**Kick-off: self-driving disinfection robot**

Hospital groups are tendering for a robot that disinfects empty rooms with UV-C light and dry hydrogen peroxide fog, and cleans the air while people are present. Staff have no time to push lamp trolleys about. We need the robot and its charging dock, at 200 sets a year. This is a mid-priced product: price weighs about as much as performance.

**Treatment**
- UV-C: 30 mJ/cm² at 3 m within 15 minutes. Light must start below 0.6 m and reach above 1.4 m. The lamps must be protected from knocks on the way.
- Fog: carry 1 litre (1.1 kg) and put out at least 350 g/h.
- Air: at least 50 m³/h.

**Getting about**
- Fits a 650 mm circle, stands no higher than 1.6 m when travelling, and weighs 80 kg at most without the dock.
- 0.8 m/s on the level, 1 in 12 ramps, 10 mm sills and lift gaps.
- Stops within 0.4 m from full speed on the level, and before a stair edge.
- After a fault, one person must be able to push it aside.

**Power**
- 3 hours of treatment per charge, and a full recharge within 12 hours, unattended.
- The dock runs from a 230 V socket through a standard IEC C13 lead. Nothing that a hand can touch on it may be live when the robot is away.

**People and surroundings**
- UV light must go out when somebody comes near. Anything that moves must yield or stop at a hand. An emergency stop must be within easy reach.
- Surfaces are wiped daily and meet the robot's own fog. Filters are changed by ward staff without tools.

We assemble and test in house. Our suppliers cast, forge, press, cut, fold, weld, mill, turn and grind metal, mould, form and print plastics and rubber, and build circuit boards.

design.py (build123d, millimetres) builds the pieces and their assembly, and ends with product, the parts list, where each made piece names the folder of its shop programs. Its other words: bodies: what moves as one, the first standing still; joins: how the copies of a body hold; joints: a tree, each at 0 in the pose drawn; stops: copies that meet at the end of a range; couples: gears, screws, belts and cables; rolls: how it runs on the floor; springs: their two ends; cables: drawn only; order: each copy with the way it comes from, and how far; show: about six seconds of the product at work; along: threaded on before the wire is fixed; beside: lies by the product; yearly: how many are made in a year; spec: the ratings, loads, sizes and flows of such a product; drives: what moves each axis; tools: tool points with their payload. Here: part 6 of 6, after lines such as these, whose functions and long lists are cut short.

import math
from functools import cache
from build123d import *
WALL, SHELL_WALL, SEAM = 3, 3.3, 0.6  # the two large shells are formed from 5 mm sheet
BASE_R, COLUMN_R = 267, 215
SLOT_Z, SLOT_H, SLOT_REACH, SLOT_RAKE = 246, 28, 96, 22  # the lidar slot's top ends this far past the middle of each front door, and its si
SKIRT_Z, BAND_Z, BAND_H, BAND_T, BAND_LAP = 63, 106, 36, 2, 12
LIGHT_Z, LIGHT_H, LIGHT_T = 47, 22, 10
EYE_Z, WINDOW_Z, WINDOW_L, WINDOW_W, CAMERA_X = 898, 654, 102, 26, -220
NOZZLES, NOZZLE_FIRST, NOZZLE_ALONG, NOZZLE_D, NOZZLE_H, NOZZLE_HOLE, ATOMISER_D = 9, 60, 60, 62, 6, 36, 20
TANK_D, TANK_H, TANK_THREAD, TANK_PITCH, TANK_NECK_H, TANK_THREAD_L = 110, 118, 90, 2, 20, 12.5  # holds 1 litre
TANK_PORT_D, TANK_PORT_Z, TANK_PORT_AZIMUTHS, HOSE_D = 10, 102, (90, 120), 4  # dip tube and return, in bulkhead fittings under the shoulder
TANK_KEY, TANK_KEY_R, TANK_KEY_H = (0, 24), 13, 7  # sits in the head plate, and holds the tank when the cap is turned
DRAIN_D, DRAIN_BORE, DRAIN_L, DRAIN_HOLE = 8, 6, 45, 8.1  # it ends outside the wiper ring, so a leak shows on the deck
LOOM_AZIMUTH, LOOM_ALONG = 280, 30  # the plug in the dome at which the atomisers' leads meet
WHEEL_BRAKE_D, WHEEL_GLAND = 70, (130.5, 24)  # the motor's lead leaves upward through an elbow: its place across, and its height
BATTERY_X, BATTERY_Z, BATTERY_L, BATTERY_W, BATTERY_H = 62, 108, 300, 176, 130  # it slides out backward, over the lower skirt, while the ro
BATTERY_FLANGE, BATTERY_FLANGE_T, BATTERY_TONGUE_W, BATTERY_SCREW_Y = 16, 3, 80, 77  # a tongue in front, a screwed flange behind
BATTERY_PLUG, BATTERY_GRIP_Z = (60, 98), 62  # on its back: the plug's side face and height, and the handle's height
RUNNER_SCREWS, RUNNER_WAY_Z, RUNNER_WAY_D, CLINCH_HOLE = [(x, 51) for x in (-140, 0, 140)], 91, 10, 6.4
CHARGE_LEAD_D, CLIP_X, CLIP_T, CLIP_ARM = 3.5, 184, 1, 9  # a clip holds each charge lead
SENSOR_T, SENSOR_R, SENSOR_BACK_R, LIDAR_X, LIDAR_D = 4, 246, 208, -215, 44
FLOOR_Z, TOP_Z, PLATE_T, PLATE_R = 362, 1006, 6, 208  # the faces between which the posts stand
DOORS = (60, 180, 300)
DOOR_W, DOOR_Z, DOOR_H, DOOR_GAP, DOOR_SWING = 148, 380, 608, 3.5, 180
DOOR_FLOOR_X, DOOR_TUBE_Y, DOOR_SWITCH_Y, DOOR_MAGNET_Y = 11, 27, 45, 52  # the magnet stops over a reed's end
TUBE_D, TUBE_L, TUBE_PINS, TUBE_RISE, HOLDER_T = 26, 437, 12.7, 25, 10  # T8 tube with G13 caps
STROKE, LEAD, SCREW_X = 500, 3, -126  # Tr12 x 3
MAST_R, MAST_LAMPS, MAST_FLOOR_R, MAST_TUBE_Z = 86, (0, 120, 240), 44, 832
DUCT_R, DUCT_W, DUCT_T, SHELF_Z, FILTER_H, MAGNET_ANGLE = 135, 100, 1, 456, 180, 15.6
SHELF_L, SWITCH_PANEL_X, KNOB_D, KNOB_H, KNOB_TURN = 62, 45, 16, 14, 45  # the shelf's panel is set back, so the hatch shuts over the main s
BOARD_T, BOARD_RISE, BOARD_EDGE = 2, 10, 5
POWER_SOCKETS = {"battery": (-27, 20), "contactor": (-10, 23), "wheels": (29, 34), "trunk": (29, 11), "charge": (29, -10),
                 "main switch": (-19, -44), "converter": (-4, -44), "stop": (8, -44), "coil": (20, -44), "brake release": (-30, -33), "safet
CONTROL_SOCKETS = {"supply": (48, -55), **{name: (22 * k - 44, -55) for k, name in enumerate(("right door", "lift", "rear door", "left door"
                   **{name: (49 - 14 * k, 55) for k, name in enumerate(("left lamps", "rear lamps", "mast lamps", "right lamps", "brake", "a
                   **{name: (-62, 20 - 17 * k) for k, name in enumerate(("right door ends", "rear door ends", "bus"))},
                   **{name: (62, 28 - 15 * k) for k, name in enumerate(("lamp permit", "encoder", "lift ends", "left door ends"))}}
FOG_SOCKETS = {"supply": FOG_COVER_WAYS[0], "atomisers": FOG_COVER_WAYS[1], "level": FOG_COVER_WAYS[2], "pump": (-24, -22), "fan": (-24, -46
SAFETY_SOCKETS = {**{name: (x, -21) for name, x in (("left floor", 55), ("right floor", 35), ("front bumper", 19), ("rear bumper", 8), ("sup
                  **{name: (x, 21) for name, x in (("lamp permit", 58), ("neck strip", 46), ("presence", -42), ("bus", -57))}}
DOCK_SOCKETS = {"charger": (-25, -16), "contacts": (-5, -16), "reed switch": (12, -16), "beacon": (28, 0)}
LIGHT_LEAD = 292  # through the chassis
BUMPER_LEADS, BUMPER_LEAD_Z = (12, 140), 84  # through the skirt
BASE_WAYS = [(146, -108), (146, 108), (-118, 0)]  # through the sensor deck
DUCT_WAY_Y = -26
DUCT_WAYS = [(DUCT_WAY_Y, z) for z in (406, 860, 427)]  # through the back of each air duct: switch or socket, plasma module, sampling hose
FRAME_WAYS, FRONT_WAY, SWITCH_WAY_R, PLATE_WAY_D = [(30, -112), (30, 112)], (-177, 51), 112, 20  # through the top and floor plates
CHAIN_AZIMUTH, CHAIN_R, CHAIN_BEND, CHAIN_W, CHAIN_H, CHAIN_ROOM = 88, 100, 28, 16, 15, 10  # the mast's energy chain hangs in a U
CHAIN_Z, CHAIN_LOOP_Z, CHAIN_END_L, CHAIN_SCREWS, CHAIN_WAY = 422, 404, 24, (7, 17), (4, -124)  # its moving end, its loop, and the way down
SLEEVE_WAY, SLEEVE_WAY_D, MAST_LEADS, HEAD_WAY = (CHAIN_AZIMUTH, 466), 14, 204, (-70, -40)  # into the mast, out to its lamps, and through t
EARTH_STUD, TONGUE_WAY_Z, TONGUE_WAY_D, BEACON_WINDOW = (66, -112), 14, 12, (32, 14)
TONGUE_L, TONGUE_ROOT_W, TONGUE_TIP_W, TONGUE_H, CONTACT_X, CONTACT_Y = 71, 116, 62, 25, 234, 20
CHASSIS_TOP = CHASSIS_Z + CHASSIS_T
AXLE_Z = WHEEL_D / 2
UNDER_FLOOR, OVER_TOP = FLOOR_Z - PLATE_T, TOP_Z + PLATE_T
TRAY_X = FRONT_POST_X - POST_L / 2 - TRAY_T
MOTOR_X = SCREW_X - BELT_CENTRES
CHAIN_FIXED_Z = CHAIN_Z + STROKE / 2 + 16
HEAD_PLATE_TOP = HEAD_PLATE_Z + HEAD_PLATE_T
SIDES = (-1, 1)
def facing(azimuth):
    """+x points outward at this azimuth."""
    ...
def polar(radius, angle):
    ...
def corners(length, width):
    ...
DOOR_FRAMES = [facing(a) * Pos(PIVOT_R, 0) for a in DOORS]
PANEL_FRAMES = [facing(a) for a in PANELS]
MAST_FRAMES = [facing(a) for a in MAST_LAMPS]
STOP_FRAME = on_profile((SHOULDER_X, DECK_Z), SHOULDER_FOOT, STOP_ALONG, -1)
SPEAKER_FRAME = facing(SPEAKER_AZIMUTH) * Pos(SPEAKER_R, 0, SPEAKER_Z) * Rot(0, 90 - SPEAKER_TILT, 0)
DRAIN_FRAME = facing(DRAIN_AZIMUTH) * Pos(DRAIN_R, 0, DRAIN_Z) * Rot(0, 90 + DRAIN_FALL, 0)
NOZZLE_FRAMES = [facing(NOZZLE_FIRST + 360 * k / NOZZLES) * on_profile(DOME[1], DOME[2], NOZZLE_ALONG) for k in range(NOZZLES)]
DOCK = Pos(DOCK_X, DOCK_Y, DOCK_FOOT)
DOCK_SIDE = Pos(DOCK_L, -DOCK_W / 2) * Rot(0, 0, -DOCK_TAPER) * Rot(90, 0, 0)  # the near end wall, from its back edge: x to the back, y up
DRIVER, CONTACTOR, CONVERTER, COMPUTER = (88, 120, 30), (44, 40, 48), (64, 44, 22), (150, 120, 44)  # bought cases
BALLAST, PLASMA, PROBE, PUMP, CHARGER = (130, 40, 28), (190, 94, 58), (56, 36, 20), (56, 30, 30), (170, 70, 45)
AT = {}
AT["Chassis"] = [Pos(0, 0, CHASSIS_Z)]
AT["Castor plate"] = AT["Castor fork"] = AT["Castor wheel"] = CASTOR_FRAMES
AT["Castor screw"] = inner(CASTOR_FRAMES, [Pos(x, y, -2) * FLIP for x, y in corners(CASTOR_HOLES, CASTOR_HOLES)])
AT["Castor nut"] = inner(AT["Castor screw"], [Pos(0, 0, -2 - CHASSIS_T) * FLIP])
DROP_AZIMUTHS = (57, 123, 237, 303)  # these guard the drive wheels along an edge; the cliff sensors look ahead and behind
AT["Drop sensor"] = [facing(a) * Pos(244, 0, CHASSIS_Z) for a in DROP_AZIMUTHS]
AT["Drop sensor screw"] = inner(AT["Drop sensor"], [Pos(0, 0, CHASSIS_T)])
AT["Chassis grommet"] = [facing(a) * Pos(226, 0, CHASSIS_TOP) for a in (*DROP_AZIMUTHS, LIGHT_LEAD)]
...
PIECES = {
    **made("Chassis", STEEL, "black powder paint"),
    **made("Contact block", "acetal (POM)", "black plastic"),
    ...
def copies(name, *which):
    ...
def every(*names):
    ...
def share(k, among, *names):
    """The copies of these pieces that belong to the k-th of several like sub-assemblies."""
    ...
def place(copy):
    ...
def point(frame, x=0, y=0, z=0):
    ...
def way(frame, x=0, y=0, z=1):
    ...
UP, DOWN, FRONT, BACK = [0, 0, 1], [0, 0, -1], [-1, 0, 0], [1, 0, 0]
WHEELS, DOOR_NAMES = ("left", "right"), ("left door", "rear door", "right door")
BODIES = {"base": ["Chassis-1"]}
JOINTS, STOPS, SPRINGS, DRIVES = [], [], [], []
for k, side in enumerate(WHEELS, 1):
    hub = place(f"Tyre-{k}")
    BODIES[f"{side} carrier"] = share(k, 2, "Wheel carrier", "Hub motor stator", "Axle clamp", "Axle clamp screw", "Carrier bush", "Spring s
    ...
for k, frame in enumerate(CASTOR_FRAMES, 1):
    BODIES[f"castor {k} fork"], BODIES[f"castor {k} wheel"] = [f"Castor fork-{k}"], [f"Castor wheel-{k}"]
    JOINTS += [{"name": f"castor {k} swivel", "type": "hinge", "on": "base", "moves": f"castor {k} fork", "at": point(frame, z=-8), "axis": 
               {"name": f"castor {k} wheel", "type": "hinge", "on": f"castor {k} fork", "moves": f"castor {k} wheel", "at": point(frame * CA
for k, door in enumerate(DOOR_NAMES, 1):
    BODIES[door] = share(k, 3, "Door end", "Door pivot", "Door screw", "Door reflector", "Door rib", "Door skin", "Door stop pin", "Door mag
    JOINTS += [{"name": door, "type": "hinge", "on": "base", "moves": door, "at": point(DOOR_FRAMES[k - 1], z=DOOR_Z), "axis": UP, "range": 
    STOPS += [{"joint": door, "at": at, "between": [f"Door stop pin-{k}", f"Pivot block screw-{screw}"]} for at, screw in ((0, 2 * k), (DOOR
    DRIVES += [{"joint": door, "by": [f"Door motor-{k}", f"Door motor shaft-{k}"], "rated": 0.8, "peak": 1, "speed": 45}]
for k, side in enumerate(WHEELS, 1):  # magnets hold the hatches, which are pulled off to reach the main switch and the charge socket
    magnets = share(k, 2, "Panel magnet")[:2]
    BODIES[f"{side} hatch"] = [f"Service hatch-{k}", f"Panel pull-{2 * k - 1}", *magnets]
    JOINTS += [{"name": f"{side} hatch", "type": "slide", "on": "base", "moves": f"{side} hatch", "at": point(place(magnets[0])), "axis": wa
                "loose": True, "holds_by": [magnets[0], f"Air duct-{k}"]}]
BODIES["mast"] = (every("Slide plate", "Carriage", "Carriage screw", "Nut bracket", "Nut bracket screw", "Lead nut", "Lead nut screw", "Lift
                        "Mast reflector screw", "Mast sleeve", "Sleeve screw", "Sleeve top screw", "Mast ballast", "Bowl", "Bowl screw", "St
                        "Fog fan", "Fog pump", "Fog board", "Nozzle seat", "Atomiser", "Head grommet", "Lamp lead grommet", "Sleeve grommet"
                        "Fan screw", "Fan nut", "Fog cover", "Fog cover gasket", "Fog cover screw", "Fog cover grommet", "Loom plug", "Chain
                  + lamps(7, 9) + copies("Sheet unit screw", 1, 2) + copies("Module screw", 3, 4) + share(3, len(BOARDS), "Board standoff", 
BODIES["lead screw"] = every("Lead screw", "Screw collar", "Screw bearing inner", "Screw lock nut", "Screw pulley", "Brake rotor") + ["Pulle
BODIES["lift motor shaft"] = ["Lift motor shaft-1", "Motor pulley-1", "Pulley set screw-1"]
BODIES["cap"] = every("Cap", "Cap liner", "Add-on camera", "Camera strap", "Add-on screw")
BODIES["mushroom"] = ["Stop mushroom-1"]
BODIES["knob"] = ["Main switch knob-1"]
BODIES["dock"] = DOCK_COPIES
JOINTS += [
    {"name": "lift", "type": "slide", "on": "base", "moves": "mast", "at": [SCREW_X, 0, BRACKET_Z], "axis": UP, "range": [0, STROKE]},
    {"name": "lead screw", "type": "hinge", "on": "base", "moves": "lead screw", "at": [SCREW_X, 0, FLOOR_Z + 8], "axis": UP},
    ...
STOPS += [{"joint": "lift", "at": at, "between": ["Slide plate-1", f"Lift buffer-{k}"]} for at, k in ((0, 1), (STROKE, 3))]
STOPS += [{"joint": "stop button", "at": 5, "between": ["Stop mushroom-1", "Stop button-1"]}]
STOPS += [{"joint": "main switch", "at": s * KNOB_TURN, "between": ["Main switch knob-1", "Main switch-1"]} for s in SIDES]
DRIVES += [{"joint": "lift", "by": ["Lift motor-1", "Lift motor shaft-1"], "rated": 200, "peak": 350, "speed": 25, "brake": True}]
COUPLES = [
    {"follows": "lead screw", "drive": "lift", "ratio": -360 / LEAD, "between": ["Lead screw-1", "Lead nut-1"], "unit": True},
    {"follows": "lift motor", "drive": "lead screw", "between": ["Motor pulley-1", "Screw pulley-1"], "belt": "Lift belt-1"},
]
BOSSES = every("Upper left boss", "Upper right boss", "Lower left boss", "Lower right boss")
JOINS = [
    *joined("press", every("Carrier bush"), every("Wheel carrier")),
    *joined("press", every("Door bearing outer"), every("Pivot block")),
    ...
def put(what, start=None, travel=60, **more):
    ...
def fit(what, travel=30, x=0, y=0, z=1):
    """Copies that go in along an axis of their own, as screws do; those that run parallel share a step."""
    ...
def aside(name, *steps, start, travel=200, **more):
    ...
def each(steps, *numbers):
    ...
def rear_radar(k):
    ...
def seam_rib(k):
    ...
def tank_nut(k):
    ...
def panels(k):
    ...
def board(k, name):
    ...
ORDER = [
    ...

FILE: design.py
    *put(["@battery hatch"], path=[[0, 0, BAND_Z - CHASSIS_TOP + 2], [80, 0, 0]]), *fit(every("Battery hatch screw"), 180), *each(rear_radar, 1, 2), *fit(every("Sensor post screw"), 100),
    *aside("front shell", put(every("Front shell")), fit(every("Shell block") + copies("Shell rib", 1, 2), x=-1, z=0), put(every("Left apron block", "Right apron block"), BACK, 200), start=FRONT, travel=300),
    *each(seam_rib, 3, 4), *fit(every("Shell screw", "Apron screw"), 760), *fit(copies("Presence sensor washer", 1, 4), 100), *fit(copies("Presence sensor", 1, 4), 100), *fit(copies("Presence sensor screw", 1, 4), 100),
    *aside("rear shell", put(every("Rear shell")), put(every("Speaker seat"), way(SPEAKER_FRAME, z=-1)), fit(every("Speaker"), z=-1), start=BACK, travel=300),
    *fit(every("Rear shell screw")), *fit(every("Handle wedge"), 60, y=-1, z=0), *fit(every("Handle"), 80), *fit(every("Handle screw"), 80),
    *aside("nose", put(every("Lower nose")), put(every("Nose splice", "Camera bezel") + BOSSES, BACK), put(every("Upper nose"), FRONT), fit(every("Front camera"), 40), fit(every("Front camera nut"), 40), start=FRONT),
    *fit(every("Nose screw"), 80), *fit(every("Door rib"), 40, x=1, z=0), *fit(every("Door skin"), 40, x=1, z=0), *each(panels, 1, 2),
    *aside("deck", put(every("Deck")), fit(every("Stop cup")), put(every("Stop button", "Stop mushroom"), way(STOP_FRAME)), fit(every("Stop nut"), z=-1), fit(every("Stop contacts"), z=-1), start=UP),
    *fit(every("Wiper ring")), *fit(every("Deck screw", "Neck safety strip")),
    *aside("bowl", put(every("Bowl")), fit(every("Bowl gland ring"), 140), fit(every("Bowl gland"), 140), fit(every("Bowl gland nut", "Drain spout")), start=UP, travel=40),
    *fit(every("Bowl screw", "Standoff spacer"), 140), *fit(every("Bowl standoff"), 140),
    *aside("fog unit", put(every("Head plate")), fit(every("Plate seal")), fit(every("Fog fan", "Fog pump", "Level sensor", "Head grommet")), fit(every("Fan screw") + copies("Module screw", 3, 4), 40), fit(every("Fan nut")),
           board(3, "Fog board"), fit(every("Fog cover gasket")), fit(every("Fog cover")), fit(every("Fog cover screw", "Fog cover grommet"), 50), start=UP),
    *fit(every("Dome standoff")), *aside("tank", put(every("Tank")), fit(every("Tank grommet")), fit(every("Tank fitting")), each(tank_nut, 1, 2), start=UP, travel=140), *fit(every("Head gasket"), 140),
    *aside("dome", put(every("Dome")), fit(every("Tank pad"), 120), fit(every("Nozzle seat")), fit(every("Atomiser", "Loom plug"), z=-1), start=UP), *fit(every("Dome screw")),
    *aside("cap", put(every("Cap")), fit(every("Cap liner")), fit(every("Add-on camera", "Camera strap")), fit(every("Add-on screw")), start=UP, travel=60),
    *aside("dock", put(every("Dock base")), put(every("Dock case"), UP, 220), put(every("Dock foot", "Earth stud"), DOWN), fit(every("Earth tag")), fit(every("Earth nut")), fit(every("Dock grommet")),
           fit(every("Charger"), 220), fit(every("Charger screw"), 220), fit(every("Dock inlet", "Dock switch", "Dock beacon")),
           aside("dock board", put(every("Dock board")), fit(every("Dock spacer"), z=-1), fit(share(1, 2, "Dock board screw")), start=UP, travel=100), fit(share(2, 2, "Dock board screw")),
           fit(every("Mains plug")), aside("tongue", put(every("Dock tongue")), fit(every("Dock contact", "Dock reed switch")), start=FRONT, travel=80), fit(every("Tongue screw")), fit(every("Dock lid")), fit(every("Lid screw")), start=BACK),
]

# Electrics
# Rails
#   25.6 V   battery, 40 Ah, with a 40 A fuse of its own, to the power board. At "on" the main switch (5 A fuse) feeds the converter and (2 A fuse) the safety board and the contactor's coil;
#            at "push" it only lifts the wheel brakes. The coil lies between the stop button and two switches in series on the safety board.
#   25.6 V   switched by the contactor, so either of them cuts every drive, lamp and atomiser, and lets all brakes close: wheels (20 A fuse), and the trunk to the control board (15.5 A at most, 20 A fuse).
#   25.6 V   lamps: from the trunk through a relay on the control board, which the safety board holds only while nobody is near.
#   12 V     converter, 8 A: computer, and through it lidar, cameras and loudspeaker. It stays on at a stop.
#   5 V      a 1 A regulator each on the control board (logic, encoder, sonars, dock receivers, air probe), the safety board (floor and presence sensors), the fog board and the dock board (beacon).
#   29.2 V   dock charger, 6 A, through the dock board's relay, the contacts or the charge socket, a blocking diode and a 10 A fuse. The docking magnet closes the relay, by the reed switch in the tongue.
#   230 V    in the dock only: inlet, two-pole switch and fused charger; the steel case is earthed at a stud of its own.
# Loads and inputs, each with the socket whose cable reaches it
#   hub motors, 6 A rated and 19 A peak, encoders and brakes   wheel driver, 2 x 15 A, 30 A peak, two brake outputs; RS485 from the computer; power board: "brake release"
#   door motors, 0.2 A                                         control board, an H-bridge each, limited to 0.4 A: "left door", "rear door", "right door"
#   lift motor, 1.1 A at 200 N; its encoder                    control board, H-bridge limited to 1.4 A, or 350 N: "lift"; "encoder"
#   lift brake, 0.25 A, closes without current                 control board, switch with freewheeling diode, 1 A fuse: "brake"
#   ballasts, 3 x 2.2 A and 3.3 A                              control board, switches, 4 A and 5 A fuses: "left lamps", "rear lamps", "right lamps", "mast lamps"
#   blowers and plasma modules, 1.8 A; light strip, 0.3 A      control board, switches, 2.5 A and 1 A fuses: "air"; "light"
#   fog board, 1.0 A                                           control board, 2 A fuse and RS485: "fog"; on it "atomisers", "pump", "fan", "level"
#   end switches                                               control board, inputs: "... ends"
#   cliff and drop sensors, a line each                        safety board: "left floor", "right floor"; a broken wire reads as no floor
#   bumpers and neck safety strip, each with an end resistor   safety board: "front bumper", "rear bumper", "neck strip"; a broken wire stops it as a touch does
#   presence sensors, 4 x 0.12 A, contacts in series           safety board: "presence", which also brings them the bus with the wheel speeds; "lamp permit" leads to the lamp relay
#   sonars, dock receivers, air probe, battery gauge           RS485: "bus"; its two lines and 5 V run on through the computer's and the wheel driver's plugs
# A sheathed cable is drawn as one line, whatever the number of its cores


def cable(d, finish, *route, body="base"):
    """A cable along straights between corners, bent to 3.5 diameters. A name in the route is the body that holds what follows."""
    stations, held = [], []
    for item in route:
        if isinstance(item, str):
            body = item
        else:
            stations.append(item.position if isinstance(item, Location) else Vector(*item))
            held.append(body)
    runs = [(b - a).normalized() for a, b in zip(stations, stations[1:])]
    through = [(held[0], stations[0], runs[0])]
    for k, (before, after) in enumerate(zip(runs, runs[1:]), 1):
        back = 3.5 * d * math.tan(math.radians(before.get_angle(after) / 2))
        through += [(held[k], stations[k] - before * back, before), (held[k], stations[k] + after * back, after)] if back > 0.2 else [(held[k], stations[k], after)]
    through.append((held[-1], stations[-1], runs[-1]))
    return {"d": d, "finish": finish, "through": [[on, [round(v, 2) + 0.0 for v in at], [round(v, 4) + 0.0 for v in run]] for on, at, run in through]}


def twin(d, *route, body="base"):
    """The two wires of a twin lead: side by side, and spread to their pins at both ends."""
    through, across = cable(2 * d, None, *route, body=body)["through"], Vector(3, 5, 7)
    spread = [2, *[d / 2] * (len(through) - 2), 2]
    aside = [(across - Vector(run) * across.dot(Vector(run))).normalized() * by for (_, _, run), by in zip(through, spread)]
    return [{"d": d, "finish": finish, "through": [[on, [round(v, 2) + 0.0 for v in Vector(at) + step * s], run] for (on, at, run), step in zip(through, aside)]} for s, finish in zip(SIDES, (BLACK, RED))]


def local(frame, *points):
    return [frame * Pos(*p) for p in points]

def socket(board, name, rise):
    """From a board's socket straight out."""
    at = {"Power board": POWER_SOCKETS, "Control board": CONTROL_SOCKETS, "Fog board": FOG_SOCKETS, "Safety board": SAFETY_SOCKETS, "Dock board": DOCK_SOCKETS}[board][name]
    return local(AT[board][0], (*at, BOARD_T), (*at, BOARD_T + rise))


def from_power(name, z):
    return socket("Power board", name, z - SLOT_Z - BOARD_RISE - BOARD_T)


def from_control(name, x=-196):
    return socket("Control board", name, TRAY_X - BOARD_RISE - BOARD_T - x)


def from_safety(name, x=-196):
    return socket("Safety board", name, TRAY_X - BOARD_RISE - BOARD_T - x)


def from_fog_cover(name, lane, z):
    """From one of the fog board's three small sockets, through the grommet that they share."""
    (x, y), (dx, dy), height = FOG_SOCKETS["level"], polar(1.6, 120 * lane), z - HEAD_PLATE_TOP - BOARD_RISE
    return socket("Fog board", name, 8) + local(AT["Fog board"][0], (x + dx, y + dy, 19), (x + dx, y + dy, height))


def from_battery(rise, reach):
    """Sideways out of the battery's plug."""
    return local(place("Battery-1"), *[((BATTERY_L + BATTERY_FLANGE) / 2, y, BATTERY_PLUG[1] + rise) for y in (BATTERY_PLUG[0], reach)])


def from_radar(k, side, z):
    """From one of the two sockets in a presence sensor's back, and up to this height."""
    level = (place(f"Presence sensor-{k}") * Pos(0, 0, 20)).position.Z
    return local(PRESENCE_FRAMES[k - 1], *[(x, 5 * side, height) for x, height in ((12, level), (-14, level), (-14, z))])


def plug(copy, size, end, out, across=0, fins=0):
    """Into the socket at one end of a boxed unit, from this far out."""
    return local(place(copy), *[(end * (size[0] / 2 + x), across, size[2] / 2 - fins / 4) for x in (out, -4)])


def riser(side, lane, row):
    """Down the front of the tray and through the floor plate, to where the lane turns level."""
    x, y = FRONT_WAY[0] + 4 - 8 * row, side * (FRONT_WAY[1] + 6.5 * (lane - 2))
    return [(-196 - 6 * row, y, 690), (-196 - 6 * row, y, 520), (x, y, 440), (x, y, 311 - 9 * row)]


def aft(route, x):
    """Carries a route on, level, to this x."""
    return [*route, (x, *route[-1][1:])]


def round_axis(radius, z, first, last):
    count = math.ceil(abs(last - first) / 20)
    return [facing(first + (last - first) * k / count) * Pos(radius, 0, z) for k in range(count + 1)]


def well(way, lane, *heights):
    """Through one of the round cable ways, in a lane of its own."""
    x, y = polar(10, 45 * lane)
    return [(way[0] + x, way[1] + y, z) for z in heights]


BLACK, SIGNAL, RED, LEAD_WIRE, HOSE = "black rubber", "grey plastic", "#b3261e rubber", "white plastic", "#d8e4e8 plastic"
LEFT_WELL, RIGHT_WELL, FRONT_WELL = BASE_WAYS
SONAR_Z, SWITCH_Z = BAND_Z + BAND_H / 2, SHELF_Z - SOCKET_DROP
CABLES = [
    # Battery, contactor, charging and drives
    cable(8, RED, *from_battery(4, 115), *well(RIGHT_WELL, 1, 210, 288), *from_power("battery", 288)[::-1]),
    cable(3, SIGNAL, *from_battery(-8, 114), *well(RIGHT_WELL, 5, 198, 272), (111, 54, 272), *plug("Computer-1", COMPUTER, 1, 16, 17, 13)),
    cable(7, RED, *from_power("contactor", 290), *well(LEFT_WELL, 6, 290, 160), (83, -116, 160), (83, -200, 160), *plug("Contactor-1", CONTACTOR, -1, 35)),
    cable(3, RED, *from_power("brake release", 282), *well(LEFT_WELL, 4, 282, 182), (-110, -120, 182), (-161, -64, 182), *plug("Wheel driver-1", DRIVER, -1, 20, -17, 9)),
    cable(4, BLACK, *from_safety("supply"), *aft(riser(1, 3, 0)[1:], 90), (140, 57, 314), *from_power("safety", 314)[::-1]),
    cable(3, BLACK, *from_power("coil", 290), *well(LEFT_WELL, 0, 290, 145), (95, -116, 145), *local(place("Contactor-1"), (0, 0, 71), (0, 0, CONTACTOR[2]))),
    cable(7, RED, *from_power("wheels", 297), *well(RIGHT_WELL, 4, 297, 170), (-110, 124.5, 170), (-190, 80, 170), *plug("Wheel driver-1", DRIVER, 1, 32, 12, 9)),
    cable(4, RED, *from_power("converter", 309), *well(RIGHT_WELL, 3, 309, 182), (-70, 124.5, 182), (-80, 206, 182), *plug("Converter-1", CONVERTER, 1, 20, fins=5)),
    *[cable(CHARGE_LEAD_D, finish, *local(terminal, (18, 0, 2.2), (24, 0, 2.2)), *[(CLIP_X + x, s * CONTACT_Y, CHASSIS_TOP + CLIP_T + CHARGE_LEAD_D / 2) for x in (12, -12)],
            (down[0], s * CONTACT_Y, RUNNER_WAY_Z), *well(down, 4 + 2 * s, RUNNER_WAY_Z, 280), *[at * Pos(0, 3.6 * s) for at in from_power("charge", 280)[::-1]])
      for s, finish, terminal, down in zip(SIDES, (BLACK, RED), AT["Charge terminal"], BASE_WAYS)],
    *[cable(6, BLACK, f"{side} carrier", (0, s * WHEEL_GLAND[0], AXLE_Z + 4), (0, s * WHEEL_GLAND[0], 145), "base", (-70, s * 118, 118), (-125, s * 110, 140), (-168, s * 76, 140),
            *plug("Wheel driver-1", DRIVER, s, 32, -10, 9)) for side, s in zip(WHEELS, SIDES)],
    cable(7, RED, *from_control("supply", -202), *aft(riser(-1, 2, 1), 105), *from_power("trunk", 302)[::-1]),
    cable(3, BLACK, *local(place("Stop contacts-1"), (0, 19, -35), (0, 76, -35)), (-190, -76, 720), *aft(riser(-1, 4, 1), 140), *from_power("stop", 302)[::-1]),
    *[cable(4, BLACK, *local(frame, (DUCT_R + DUCT_T + SWITCH_PANEL_X - deep, DUCT_WAY_Y, SWITCH_Z), (SWITCH_WAY_R, DUCT_WAY_Y, SWITCH_Z), (SWITCH_WAY_R, DUCT_WAY_Y, 295), *round_pipe), *from_power(name, 295)[::-1])
      for frame, deep, round_pipe, name in zip(PANEL_FRAMES, (30, 20), ([(146, -16, 295), (138, 54, 295)], [(54, -104, 295)]), ("main switch", "charge"))],
    # Computer
    cable(4, BLACK, *plug("Converter-1", CONVERTER, -1, 18, 12, 5)[::-1], (-141, 124, 190), *well(FRONT_WELL, 1, 190, 264.75), *plug("Computer-1", COMPUTER, -1, 20, 16, 13)),
    cable(4, SIGNAL, (LIDAR_X + 25, 0, 215), *well(FRONT_WELL, 0, 215, 264.75), *plug("Computer-1", COMPUTER, -1, 20, 8, 13)),
    cable(3, SIGNAL, *plug("Wheel driver-1", DRIVER, -1, 20, 4, 9)[::-1], (-182, -68, 190), *well(FRONT_WELL, 7, 190, 264.75), *plug("Computer-1", COMPUTER, -1, 20, -16, 13)),
    cable(4, SIGNAL, (CAMERA_X + 15, -12.5, WINDOW_Z), (CAMERA_X + 15, -38, WINDOW_Z), *aft(riser(-1, 0, 1)[1:], -130), *plug("Computer-1", COMPUTER, -1, 22, -8, 13)),
    cable(3, SIGNAL, *local(place("Front camera-1"), (0, 0, -28), (0, 0, -42)), (-198, 76, EYE_Z), (-198, 76, 720), *aft(riser(1, 0, 1), -130), *plug("Computer-1", COMPUTER, -1, 22, 0, 13)),
    cable(3, SIGNAL, *from_control("bus", -202), *aft(riser(1, 1, 1), 111), *plug("Computer-1", COMPUTER, 1, 16, 10, 13)),
    cable(3, SIGNAL, *from_safety("bus", -191), (-191, 70, 700), *from_control("bus", -191)[::-1]),
    cable(3, SIGNAL, *plug("Air probe-1", PROBE, -1, 30, -10, 4)[::-1], *local(PANEL_FRAMES[1], *[(SWITCH_WAY_R, DUCT_WAY_Y - 6, z) for z in (390, 320)]), (118, 32, 314), *plug("Computer-1", COMPUTER, 1, 20, 0, 13)),
    cable(HOSE_D, HOSE, *plug("Air probe-1", PROBE, -1, 16, 0, 4)[::-1], *local(PANEL_FRAMES[1], (SWITCH_WAY_R, *DUCT_WAYS[2]), (DUCT_R + 2 * DUCT_T + SWITCH_PANEL_X, *DUCT_WAYS[2]))),
    *twin(1.2, *local(place("Speaker-1"), (-12.5, 0, -12), (-45, 0, -12)), (113, -70, 285), *plug("Computer-1", COMPUTER, 1, 16, -10, 13)),
    # Sonars, dock receivers, floor sensors, bumpers and light strip
    *[cable(3, SIGNAL, *[facing(a) * Pos(r, 0, SONAR_Z) for a, r in ((first - 0.7, 246), (first - 0.7, 232), (first - 20, 238), (first - 40, 238), (first - 59.3, 232), (first - 59.3, 246))]) for first in (150, 90, 30, -30, -90)],
    cable(3, SIGNAL, *local(facing(30), (246, 0, 119), (205, 0, 119)), *plug("Wheel driver-1", DRIVER, -1, 30, 15, 9)),
    *[cable(3, SIGNAL, *[facing(s * a) * Pos(r, 0, SONAR_Z + z) for a, r, z in ((150.7, 246, 0), (150.7, 235, 0), (150.7, 235, 54), (163, 240, 40), (RECEIVER_AZIMUTHS[0], 232, 0), (RECEIVER_AZIMUTHS[0], 246, 0))])
      for s in SIDES],  # their loops let the battery hatch rise; they are then unplugged
    *[cable(3, SIGNAL, *local(facing(s * 123), (237, -1.6 * s, 56), (226, -1.6 * s, 56), (226, -1.6 * s, 160)), *round_axis(232, 160, s * 105, s * 75), *local(facing(s * 57), (226, 1.6 * s, 160), (226, 1.6 * s, 56), (237, 1.6 * s, 56))) for s in SIDES],
    *[cable(3, SIGNAL, *local(cliff, (7, 2 * s, -10), (30, 2 * s, -10)), *local(facing(a), (226, -1.6 * s, 160), (226, -1.6 * s, 50), (237, -1.6 * s, 50))) for cliff, a, s in zip(AT["Cliff sensor"], DROP_AZIMUTHS, (1, -1, 1, -1))],
    *[cable(3, SIGNAL, *from_safety(f"{side} floor", -190), *riser(-1, 3 + (s > 0), 0)[1:], *well(FRONT_WELL, 4 + s, 295, 175), *local(cliff, (46, -2 * s, -10), (7, -2 * s, -10))) for side, cliff, s in zip(WHEELS, AT["Cliff sensor"][::3], (1, -1))],
    *twin(1.2, *from_safety("rear bumper", -188), *aft(riser(-1, 1, 0)[1:], 110), *well(LEFT_WELL, 7, 311, 180), *local(facing(BUMPER_LEADS[1]), (250, 0, 180), (250, 0, BUMPER_LEAD_Z), (BASE_R, 0, BUMPER_LEAD_Z))),
    *twin(1.2, *from_safety("front bumper", -188), *riser(-1, 2, 0)[1:], *well(FRONT_WELL, 6, 295, 168), *local(facing(BUMPER_LEADS[0]), (250, 0, 168), (250, 0, BUMPER_LEAD_Z), (BASE_R, 0, BUMPER_LEAD_Z))),
    *twin(1.2, *from_control("light", -208), (-208, 58, 720), *riser(1, 3, 1), *well(FRONT_WELL, 2, 290, 176), (-125, 100, 176), *local(facing(LIGHT_LEAD), (226, 0, 176), (226, 0, 58), (BASE_R - WALL - LIGHT_T, 0, 58))),
    # Door motors and their end switches
    *[cable(4, BLACK, *from_control(door), *aft(riser(side, lane, 0), x), *local(frame, (68, 20 * side, 311), (68, 0, 334.5), (94, 0, 334.5)))
      for door, frame, side, lane, x in zip(DOOR_NAMES, map(facing, DOORS), (-1, 1, 1), (0, 0, 1), (-80, 20, -80))],
    *[wire for frame in DOOR_FRAMES for wire in twin(1.2, *local(frame, (-6, -DOOR_SWITCH_Y + 3, 365), (-36, -DOOR_SWITCH_Y + 3, 365), (-48, -25, 365), (-48, 25, 365), (-36, DOOR_SWITCH_Y - 3, 365), (-6, DOOR_SWITCH_Y - 3, 365)))],

    *[cable(3, SIGNAL, *local(frame, (-6, s * (DOOR_SWITCH_Y + 10), 365), (-42, s * (DOOR_SWITCH_Y + 10), 365)), (-145, s * 82, 365), (-145, s * 82, 440), (-192, s * 82, 520), (-192, s * 82, 680), (-192, s * 72, 740), *from_control(f"{door} ends", -192)[::-1])
      for frame, s, door in zip(DOOR_FRAMES[::2], SIDES, DOOR_NAMES[::2])],
    cable(3, SIGNAL, *local(DOOR_FRAMES[1], (-6, DOOR_SWITCH_Y + 10, 365), (-42, DOOR_SWITCH_Y + 10, 365)), (116, 80, 366), (-30, 80, 366), (-60, 74, 365), (-150, 74, 365), (-150, 74, 440), (-196, 76, 520), (-196, 76, 740), *from_control("rear door ends")[::-1]),
    # Lift
    cable(4, BLACK, *from_control("lift", -194), (-194, 22, 530), (MOTOR_X, 8, 508), (MOTOR_X, 8, FLOOR_Z + 126)),
    cable(3, SIGNAL, *from_control("encoder", -206), (-206, -28, 740), (-194, -22, 600), (-194, -22, 530), (MOTOR_X, -8, 508), (MOTOR_X, -8, FLOOR_Z + 126)),
    *twin(1.2, *local(place("End switch-7"), (6, -6, 3), (6, -35, 3)), (-125, -100, 365), (-150, -74, 380), (-150, -74, 440), (-200, -76, 520), (-200, -76, 740), *from_control("lift ends", -200)[::-1]),
    *twin(1.2, *local(place("End switch-8"), (6, 6, 3), (6, 18, 3)), (-200, -82, TOP_Z - 3), (-200, -82, 840), *from_control("lift ends", -200)[::-1]),
    cable(3, BLACK, *from_control("brake", -192), (-192, 38, 940), (-176, 38, 980), (-176, 38, 1026), *local(place("Brake body-1"), (-40, 30, 14), (-18.4, 13.8, 14))),
    *twin(1.2, *from_safety("neck strip", -211), (-211, -42, 860), (-182, -33, 940), (-182, -33, 1045), *local(STRIP_WAY, (0, 0, -41), (0, 0, 0))),
    # Presence sensors and the lamp relay
    cable(3, SIGNAL, *from_safety("presence", -213), (-213, 48, 880), (-180, 68, 960), (-180, 68, 1045), (-150, 100, 1060), *from_radar(4, 1, 1060)[::-1]),
    *[cable(3, SIGNAL, *from_radar(front, -s, 1071), *[(x + 4, y - 3 * s, z) for z in (1071, 992)], (100, s * 88, 992), *from_radar(rear, s, 992)[::-1]) for s, (x, y), front, rear in zip(SIDES, FRAME_WAYS, (1, 4), (2, 3))],
    cable(3, SIGNAL, *from_radar(3, -1, 1002), *from_radar(2, 1, 1002)[::-1]),
    *twin(1.2, *from_safety("lamp permit", -211), *from_control("lamp permit", -211)[::-1]),
    # Ballasts and air modules, over the top plate
    cable(4, RED, *from_control("left lamps"), (-178, -49, 950), (-178, -49, 1026), *plug("Door ballast-1", BALLAST, -1, 25)),
    cable(4, RED, *from_control("right lamps"), (-178, 49, 950), (-178, 49, 1026), *plug("Door ballast-3", BALLAST, 1, 25)),
    cable(4, RED, *from_control("rear lamps"), (-178, -41, 950), (-178, -41, 1055), (-60, -122, 1055), (138, -110, 1057), *plug("Door ballast-2", BALLAST, -1, 45)),
    *[cable(3, BLACK, *from_control("air", -198 - 4 * s), (-178, s * 58, 950), (-178, s * 58, 1047), (-60, s * 128, 1047), (*way, 1047), (*way, DUCT_FAN_Z + 41.5)) for way, s in zip(FRAME_WAYS, SIDES)],
    *[cable(3, BLACK, *local(frame, (118, DUCT_WAY_Y, DUCT_FAN_Z - 39), (118, *DUCT_WAYS[1]), (148, *DUCT_WAYS[1]), (148, DUCT_WAY_Y, PLASMA_Z + PLASMA[0] / 2))) for frame in PANEL_FRAMES],
]

# Lamp leads go down the hollow upper pivot of each door, where they twist half a turn.
for k, (door, frame, end) in enumerate(zip(DOOR_NAMES, DOOR_FRAMES, (1, 1, -1)), 1):
    for (x, y), (across, up) in zip(corners(2.2, 2.2), corners(2, 2)):
        foot = DOOR_Z + DOOR_H / 2 + up * (TUBE_L / 2 + 5)
        CABLES += [cable(2, LEAD_WIRE, *plug(f"Door ballast-{k}", BALLAST, end, 20 + x, 2 * y)[::-1], *local(frame, (-50 - 2 * y, end * (85 + x), 1052), (x - 0.6, y, 1052), (x - 0.6, y, OVER_TOP)), door,
                         *local(frame, (x - 0.6, y, 970), (DOOR_FLOOR_X - 2, across * (3.5 + up), 950), (DOOR_FLOOR_X - 2, across * (3.5 + up), foot), (DOOR_FLOOR_X - 2, across * (DOOR_TUBE_Y - 13), foot)))]

# The mast's two cables come down from the top plate into the energy chain, and enter the mast between its foot discs. They are tied to both ends of the chain.
MAST_ENTRY = facing(SLEEVE_WAY[0]) * Pos(0, 0, SLEEVE_WAY[1])


def mast_feed(d, name, lane, *onward):
    chain, y, far, low = facing(CHAIN_AZIMUTH), 2.2 * lane, CHAIN_R + 2 * CHAIN_BEND, CHAIN_LOOP_Z - CHAIN_BEND
    down = cable(d, BLACK, *from_control(name, -206), (-184, -69 + y, 950), (-184, -69 + y, 1040), (-110, -100 + y, 1064), *[(CHAIN_WAY[0] + y, CHAIN_WAY[1], z) for z in (1064, 860)],
                 *local(chain, (far, y, CHAIN_FIXED_Z + 60), (far, y, CHAIN_FIXED_Z)), "mast", *local(chain, (far, y, CHAIN_LOOP_Z)))
    up = cable(d, BLACK, *local(chain, (CHAIN_R, y, CHAIN_LOOP_Z)), *local(MAST_ENTRY, (CHAIN_R, y, 0), (0, y, 0)), *onward, body="mast")
    return {**down, "through": [*down["through"], ["mast", point(chain, CHAIN_R + CHAIN_BEND, y, low), way(chain, -1, 0, 0)], *up["through"]]}


CABLES += [
    mast_feed(4.5, "mast lamps", -1, (0, 0, 700), *plug("Mast ballast-1", BALLAST, -1, 25)),
    mast_feed(4, "fog", 1, (4, 4, 700), (4, 4, 1000), (0, 0, 1050), (0, 0, 1130), (*HEAD_WAY, 1160), (*HEAD_WAY, 1257), *socket("Fog board", "supply", 49)[::-1]),
    *[cable(2, LEAD_WIRE, *plug("Mast ballast-1", BALLAST, up, 30 + 4 * k, 5 * k - 5)[::-1], *local(frame, (26, 0, MAST_TUBE_Z + up * 150), (26, 0, MAST_TUBE_Z + up * MAST_LEADS), (MAST_FLOOR_R + 6, 0, MAST_TUBE_Z + up * MAST_LEADS),
            (MAST_FLOOR_R + 6, 0, MAST_TUBE_Z + up * (TUBE_L / 2 + 0.3))), body="mast") for k, frame in enumerate(MAST_FRAMES) for up in SIDES],
    # Head
    *twin(1.2, *from_fog_cover("pump", 1, 1250), *round_axis(100, 1242, 20, 50), *plug("Fog pump-1", PUMP, -1, 22), body="mast"),
    *twin(1.2, *from_fog_cover("fan", 2, 1250), *round_axis(91, 1236, 20, 130), (90, -58, 1236), *local(place("Fog fan-1"), (-26, -58, 12), (-26, -40, 12)), body="mast"),
    cable(2.5, SIGNAL, *from_fog_cover("level", 0, 1249), *local(place("Level sensor-1"), (2, 0, 53), (2, 0, 34)), body="mast"),
    # The loom and the two hoses to the dome lie in hairpins, which let it rise clear of the tank's neck; the loom is then unplugged.
    cable(5, BLACK, *socket("Fog board", "atomisers", 62), *round_axis(76, 1270, 300, 220), *round_axis(125, 1240, 215, 255), *local(place("Loom plug-1"), (0, 0, -46), (0, 0, -20)), body="mast"),
    # The pump draws from the tank's sump through a dip tube, and feeds a ring through all nine atomisers; what they leave runs back.
    cable(HOSE_D, HOSE, *local(place("Tank fitting-2"), (0, 0, -16), (0, 0, -TANK_D / 2)), *local(place("Tank-1"), (*TANK_KEY, 30), (*TANK_KEY, WALL - TANK_KEY_H + 1)), body="mast"),
    cable(HOSE_D, HOSE, *local(place("Tank fitting-2"), (0, 0, 15), (0, 0, 31)), *local(place("Fog pump-1"), (10, 0, PUMP[2] + 25), (10, 0, PUMP[2])), body="mast"),
    cable(HOSE_D, HOSE, *local(place("Fog pump-1"), (-10, 0, PUMP[2]), (-10, 0, PUMP[2] + 20)), *round_axis(92, 1246, 110, 190), *round_axis(128, 1246, 190, 150), *local(NOZZLE_FRAMES[1], (-4, 45, -24), (0, 24, -14), (0, 10, -14)), body="mast"),
    *[cable(HOSE_D, HOSE, *local(a, (0, 10, -14), (0, 20, -14)), *local(b, (0, -20, -14), (0, -10, -14)), body="mast") for a, b in zip(NOZZLE_FRAMES[2:] + NOZZLE_FRAMES[:1], NOZZLE_FRAMES[3:] + NOZZLE_FRAMES[:2])],
    cable(HOSE_D, HOSE, *local(NOZZLE_FRAMES[2], (0, -10, -14), (0, -24, -14)), *round_axis(122, 1260, 115, 35), *round_axis(88, 1276, 30, 60), *local(place("Tank fitting-1"), (0, 0, 36), (0, 0, 15)), body="mast"),
]
for k, frame in enumerate(NOZZLE_FRAMES):  # the atomisers' leads run under the dome to the loom's plug, each in a lane of its own
    away = (NOZZLE_FIRST + 360 // NOZZLES * k - LOOM_AZIMUTH + 180) % 360 - 180
    side, lane = SIDES[away > 0], -22 - abs(away) / 10
    way_round = [Rot(0, 0, -side * turn) * frame * Pos(lane, 0, -18) for turn in range(0, abs(away), 20)]
    CABLES += twin(1, *local(frame, (-6, 0, -9), (-6, 0, -18)), *way_round, *local(place("Loom plug-1"), *[(NOZZLE_ALONG - LOOM_ALONG + lane, side * y, -15) for y in (24, 18)]), body="mast")

# Dock
DOCK_WALL = DOCK * DOCK_SIDE
CABLES += [
    cable(7, BLACK, *local(place("Mains plug-1"), (46, 0, 26), (85, 0, 26), (85, 75, 10), (130, 75, -20)), body="dock"),
    cable(3, "green and yellow plastic", *local(DOCK_WALL, *[(DOCK_INLET[0], DOCK_INLET[1] - 6, z) for z in (-24, -40)]), *local(place("Earth tag-1"), (35, 0, 2.2), (18, 0, 2.2)), body="dock"),
    cable(5, BLACK, *local(DOCK_WALL, (*DOCK_INLET, -24), (*DOCK_INLET, -46), (DOCK_SWITCH[0] - 4, DOCK_SWITCH[1], -46), (DOCK_SWITCH[0] - 4, DOCK_SWITCH[1], -14)), body="dock"),
    cable(5, BLACK, *local(DOCK_WALL, (DOCK_SWITCH[0] + 4, DOCK_SWITCH[1], -14), (DOCK_SWITCH[0] + 4, DOCK_SWITCH[1], -64)), *plug("Charger-1", CHARGER, -1, 26, fins=9), body="dock"),
    cable(5, RED, *plug("Charger-1", CHARGER, 1, 24, fins=9)[::-1], DOCK * Pos(72, 123, 134), *socket("Dock board", "charger", 40)[::-1], body="dock"),
    *[cable(3, finish, *[at * Pos(-2 * s, 0) for at in socket("Dock board", "contacts", 88 - 2 * s)],
            *local(DOCK, *[(x, y, TONGUE_WAY_Z) for x, y in ((24 + 2 * s, 2 * s), (-18, 2 * s), (DOCK_CONTACTS[0][0] + 6.5, s * (CONTACT_Y - 4.5)))]), body="dock") for s, finish in zip(SIDES, (BLACK, RED))],
    *twin(1, *socket("Dock board", "reed switch", 96), *local(DOCK, (15, 0, TONGUE_WAY_Z + 2.6), (-12, 0, TONGUE_WAY_Z + 2.6)), *local(place("Dock reed switch-1"), (18, 0, 3), (12, 0, 3)), body="dock"),
    cable(3, SIGNAL, *local(DOCK, (14, 0, DOCK_BEACON_Z), (40, 0, DOCK_BEACON_Z)), *socket("Dock board", "beacon", 30)[::-1], body="dock"),
]

product = {
    "name": "UV disinfection robot",
    "yearly": 200,
    "pieces": PIECES,
    "bodies": BODIES,
    "joins": JOINS,
    "joints": JOINTS,
    "stops": STOPS,
    "couples": COUPLES,
    "springs": SPRINGS,
    "drives": DRIVES,
    "tools": [{"on": "Tank-1", "at": [0, 0, HEAD_PLATE_TOP + TANK_H / 2], "payload_kg": 1.1}],
    "rolls": {"along": FRONT, "wheels": [[f"{side} wheel", f"Tyre-{k}"] for k, side in enumerate(WHEELS, 1)] + [[f"castor {k} wheel", f"Castor wheel-{k}"] for k in span(1, 4)]},
    "beside": every("Dock base", "Dock foot"),
    "cables": CABLES,
    "order": ORDER,
    "show": [
        {"move": {"roll": 400, "leaving the dock": 400}, "seconds": 1.5},
        {"move": {"lift": STROKE, **{door: DOOR_SWING for door in DOOR_NAMES}}, "seconds": 2.5},
        {"light": True, "seconds": 1},
        {"move": {"roll": 700, "leaving the dock": 700}, "seconds": 1.5},
        {"light": False, "move": {"lift": 0, **{door: 0 for door in DOOR_NAMES}}, "seconds": 2},
    ],
    "spec": {"grams": 72000, "volts": 25.6, "watts": 340, "run_hours": 3,
             "flows": [{"of": "hydrogen peroxide in water", "bar": 0, "in": point(DRAIN_FRAME, z=1), "out": point(DRAIN_FRAME, z=DRAIN_L - 1), "bore": DRAIN_BORE}]},
}
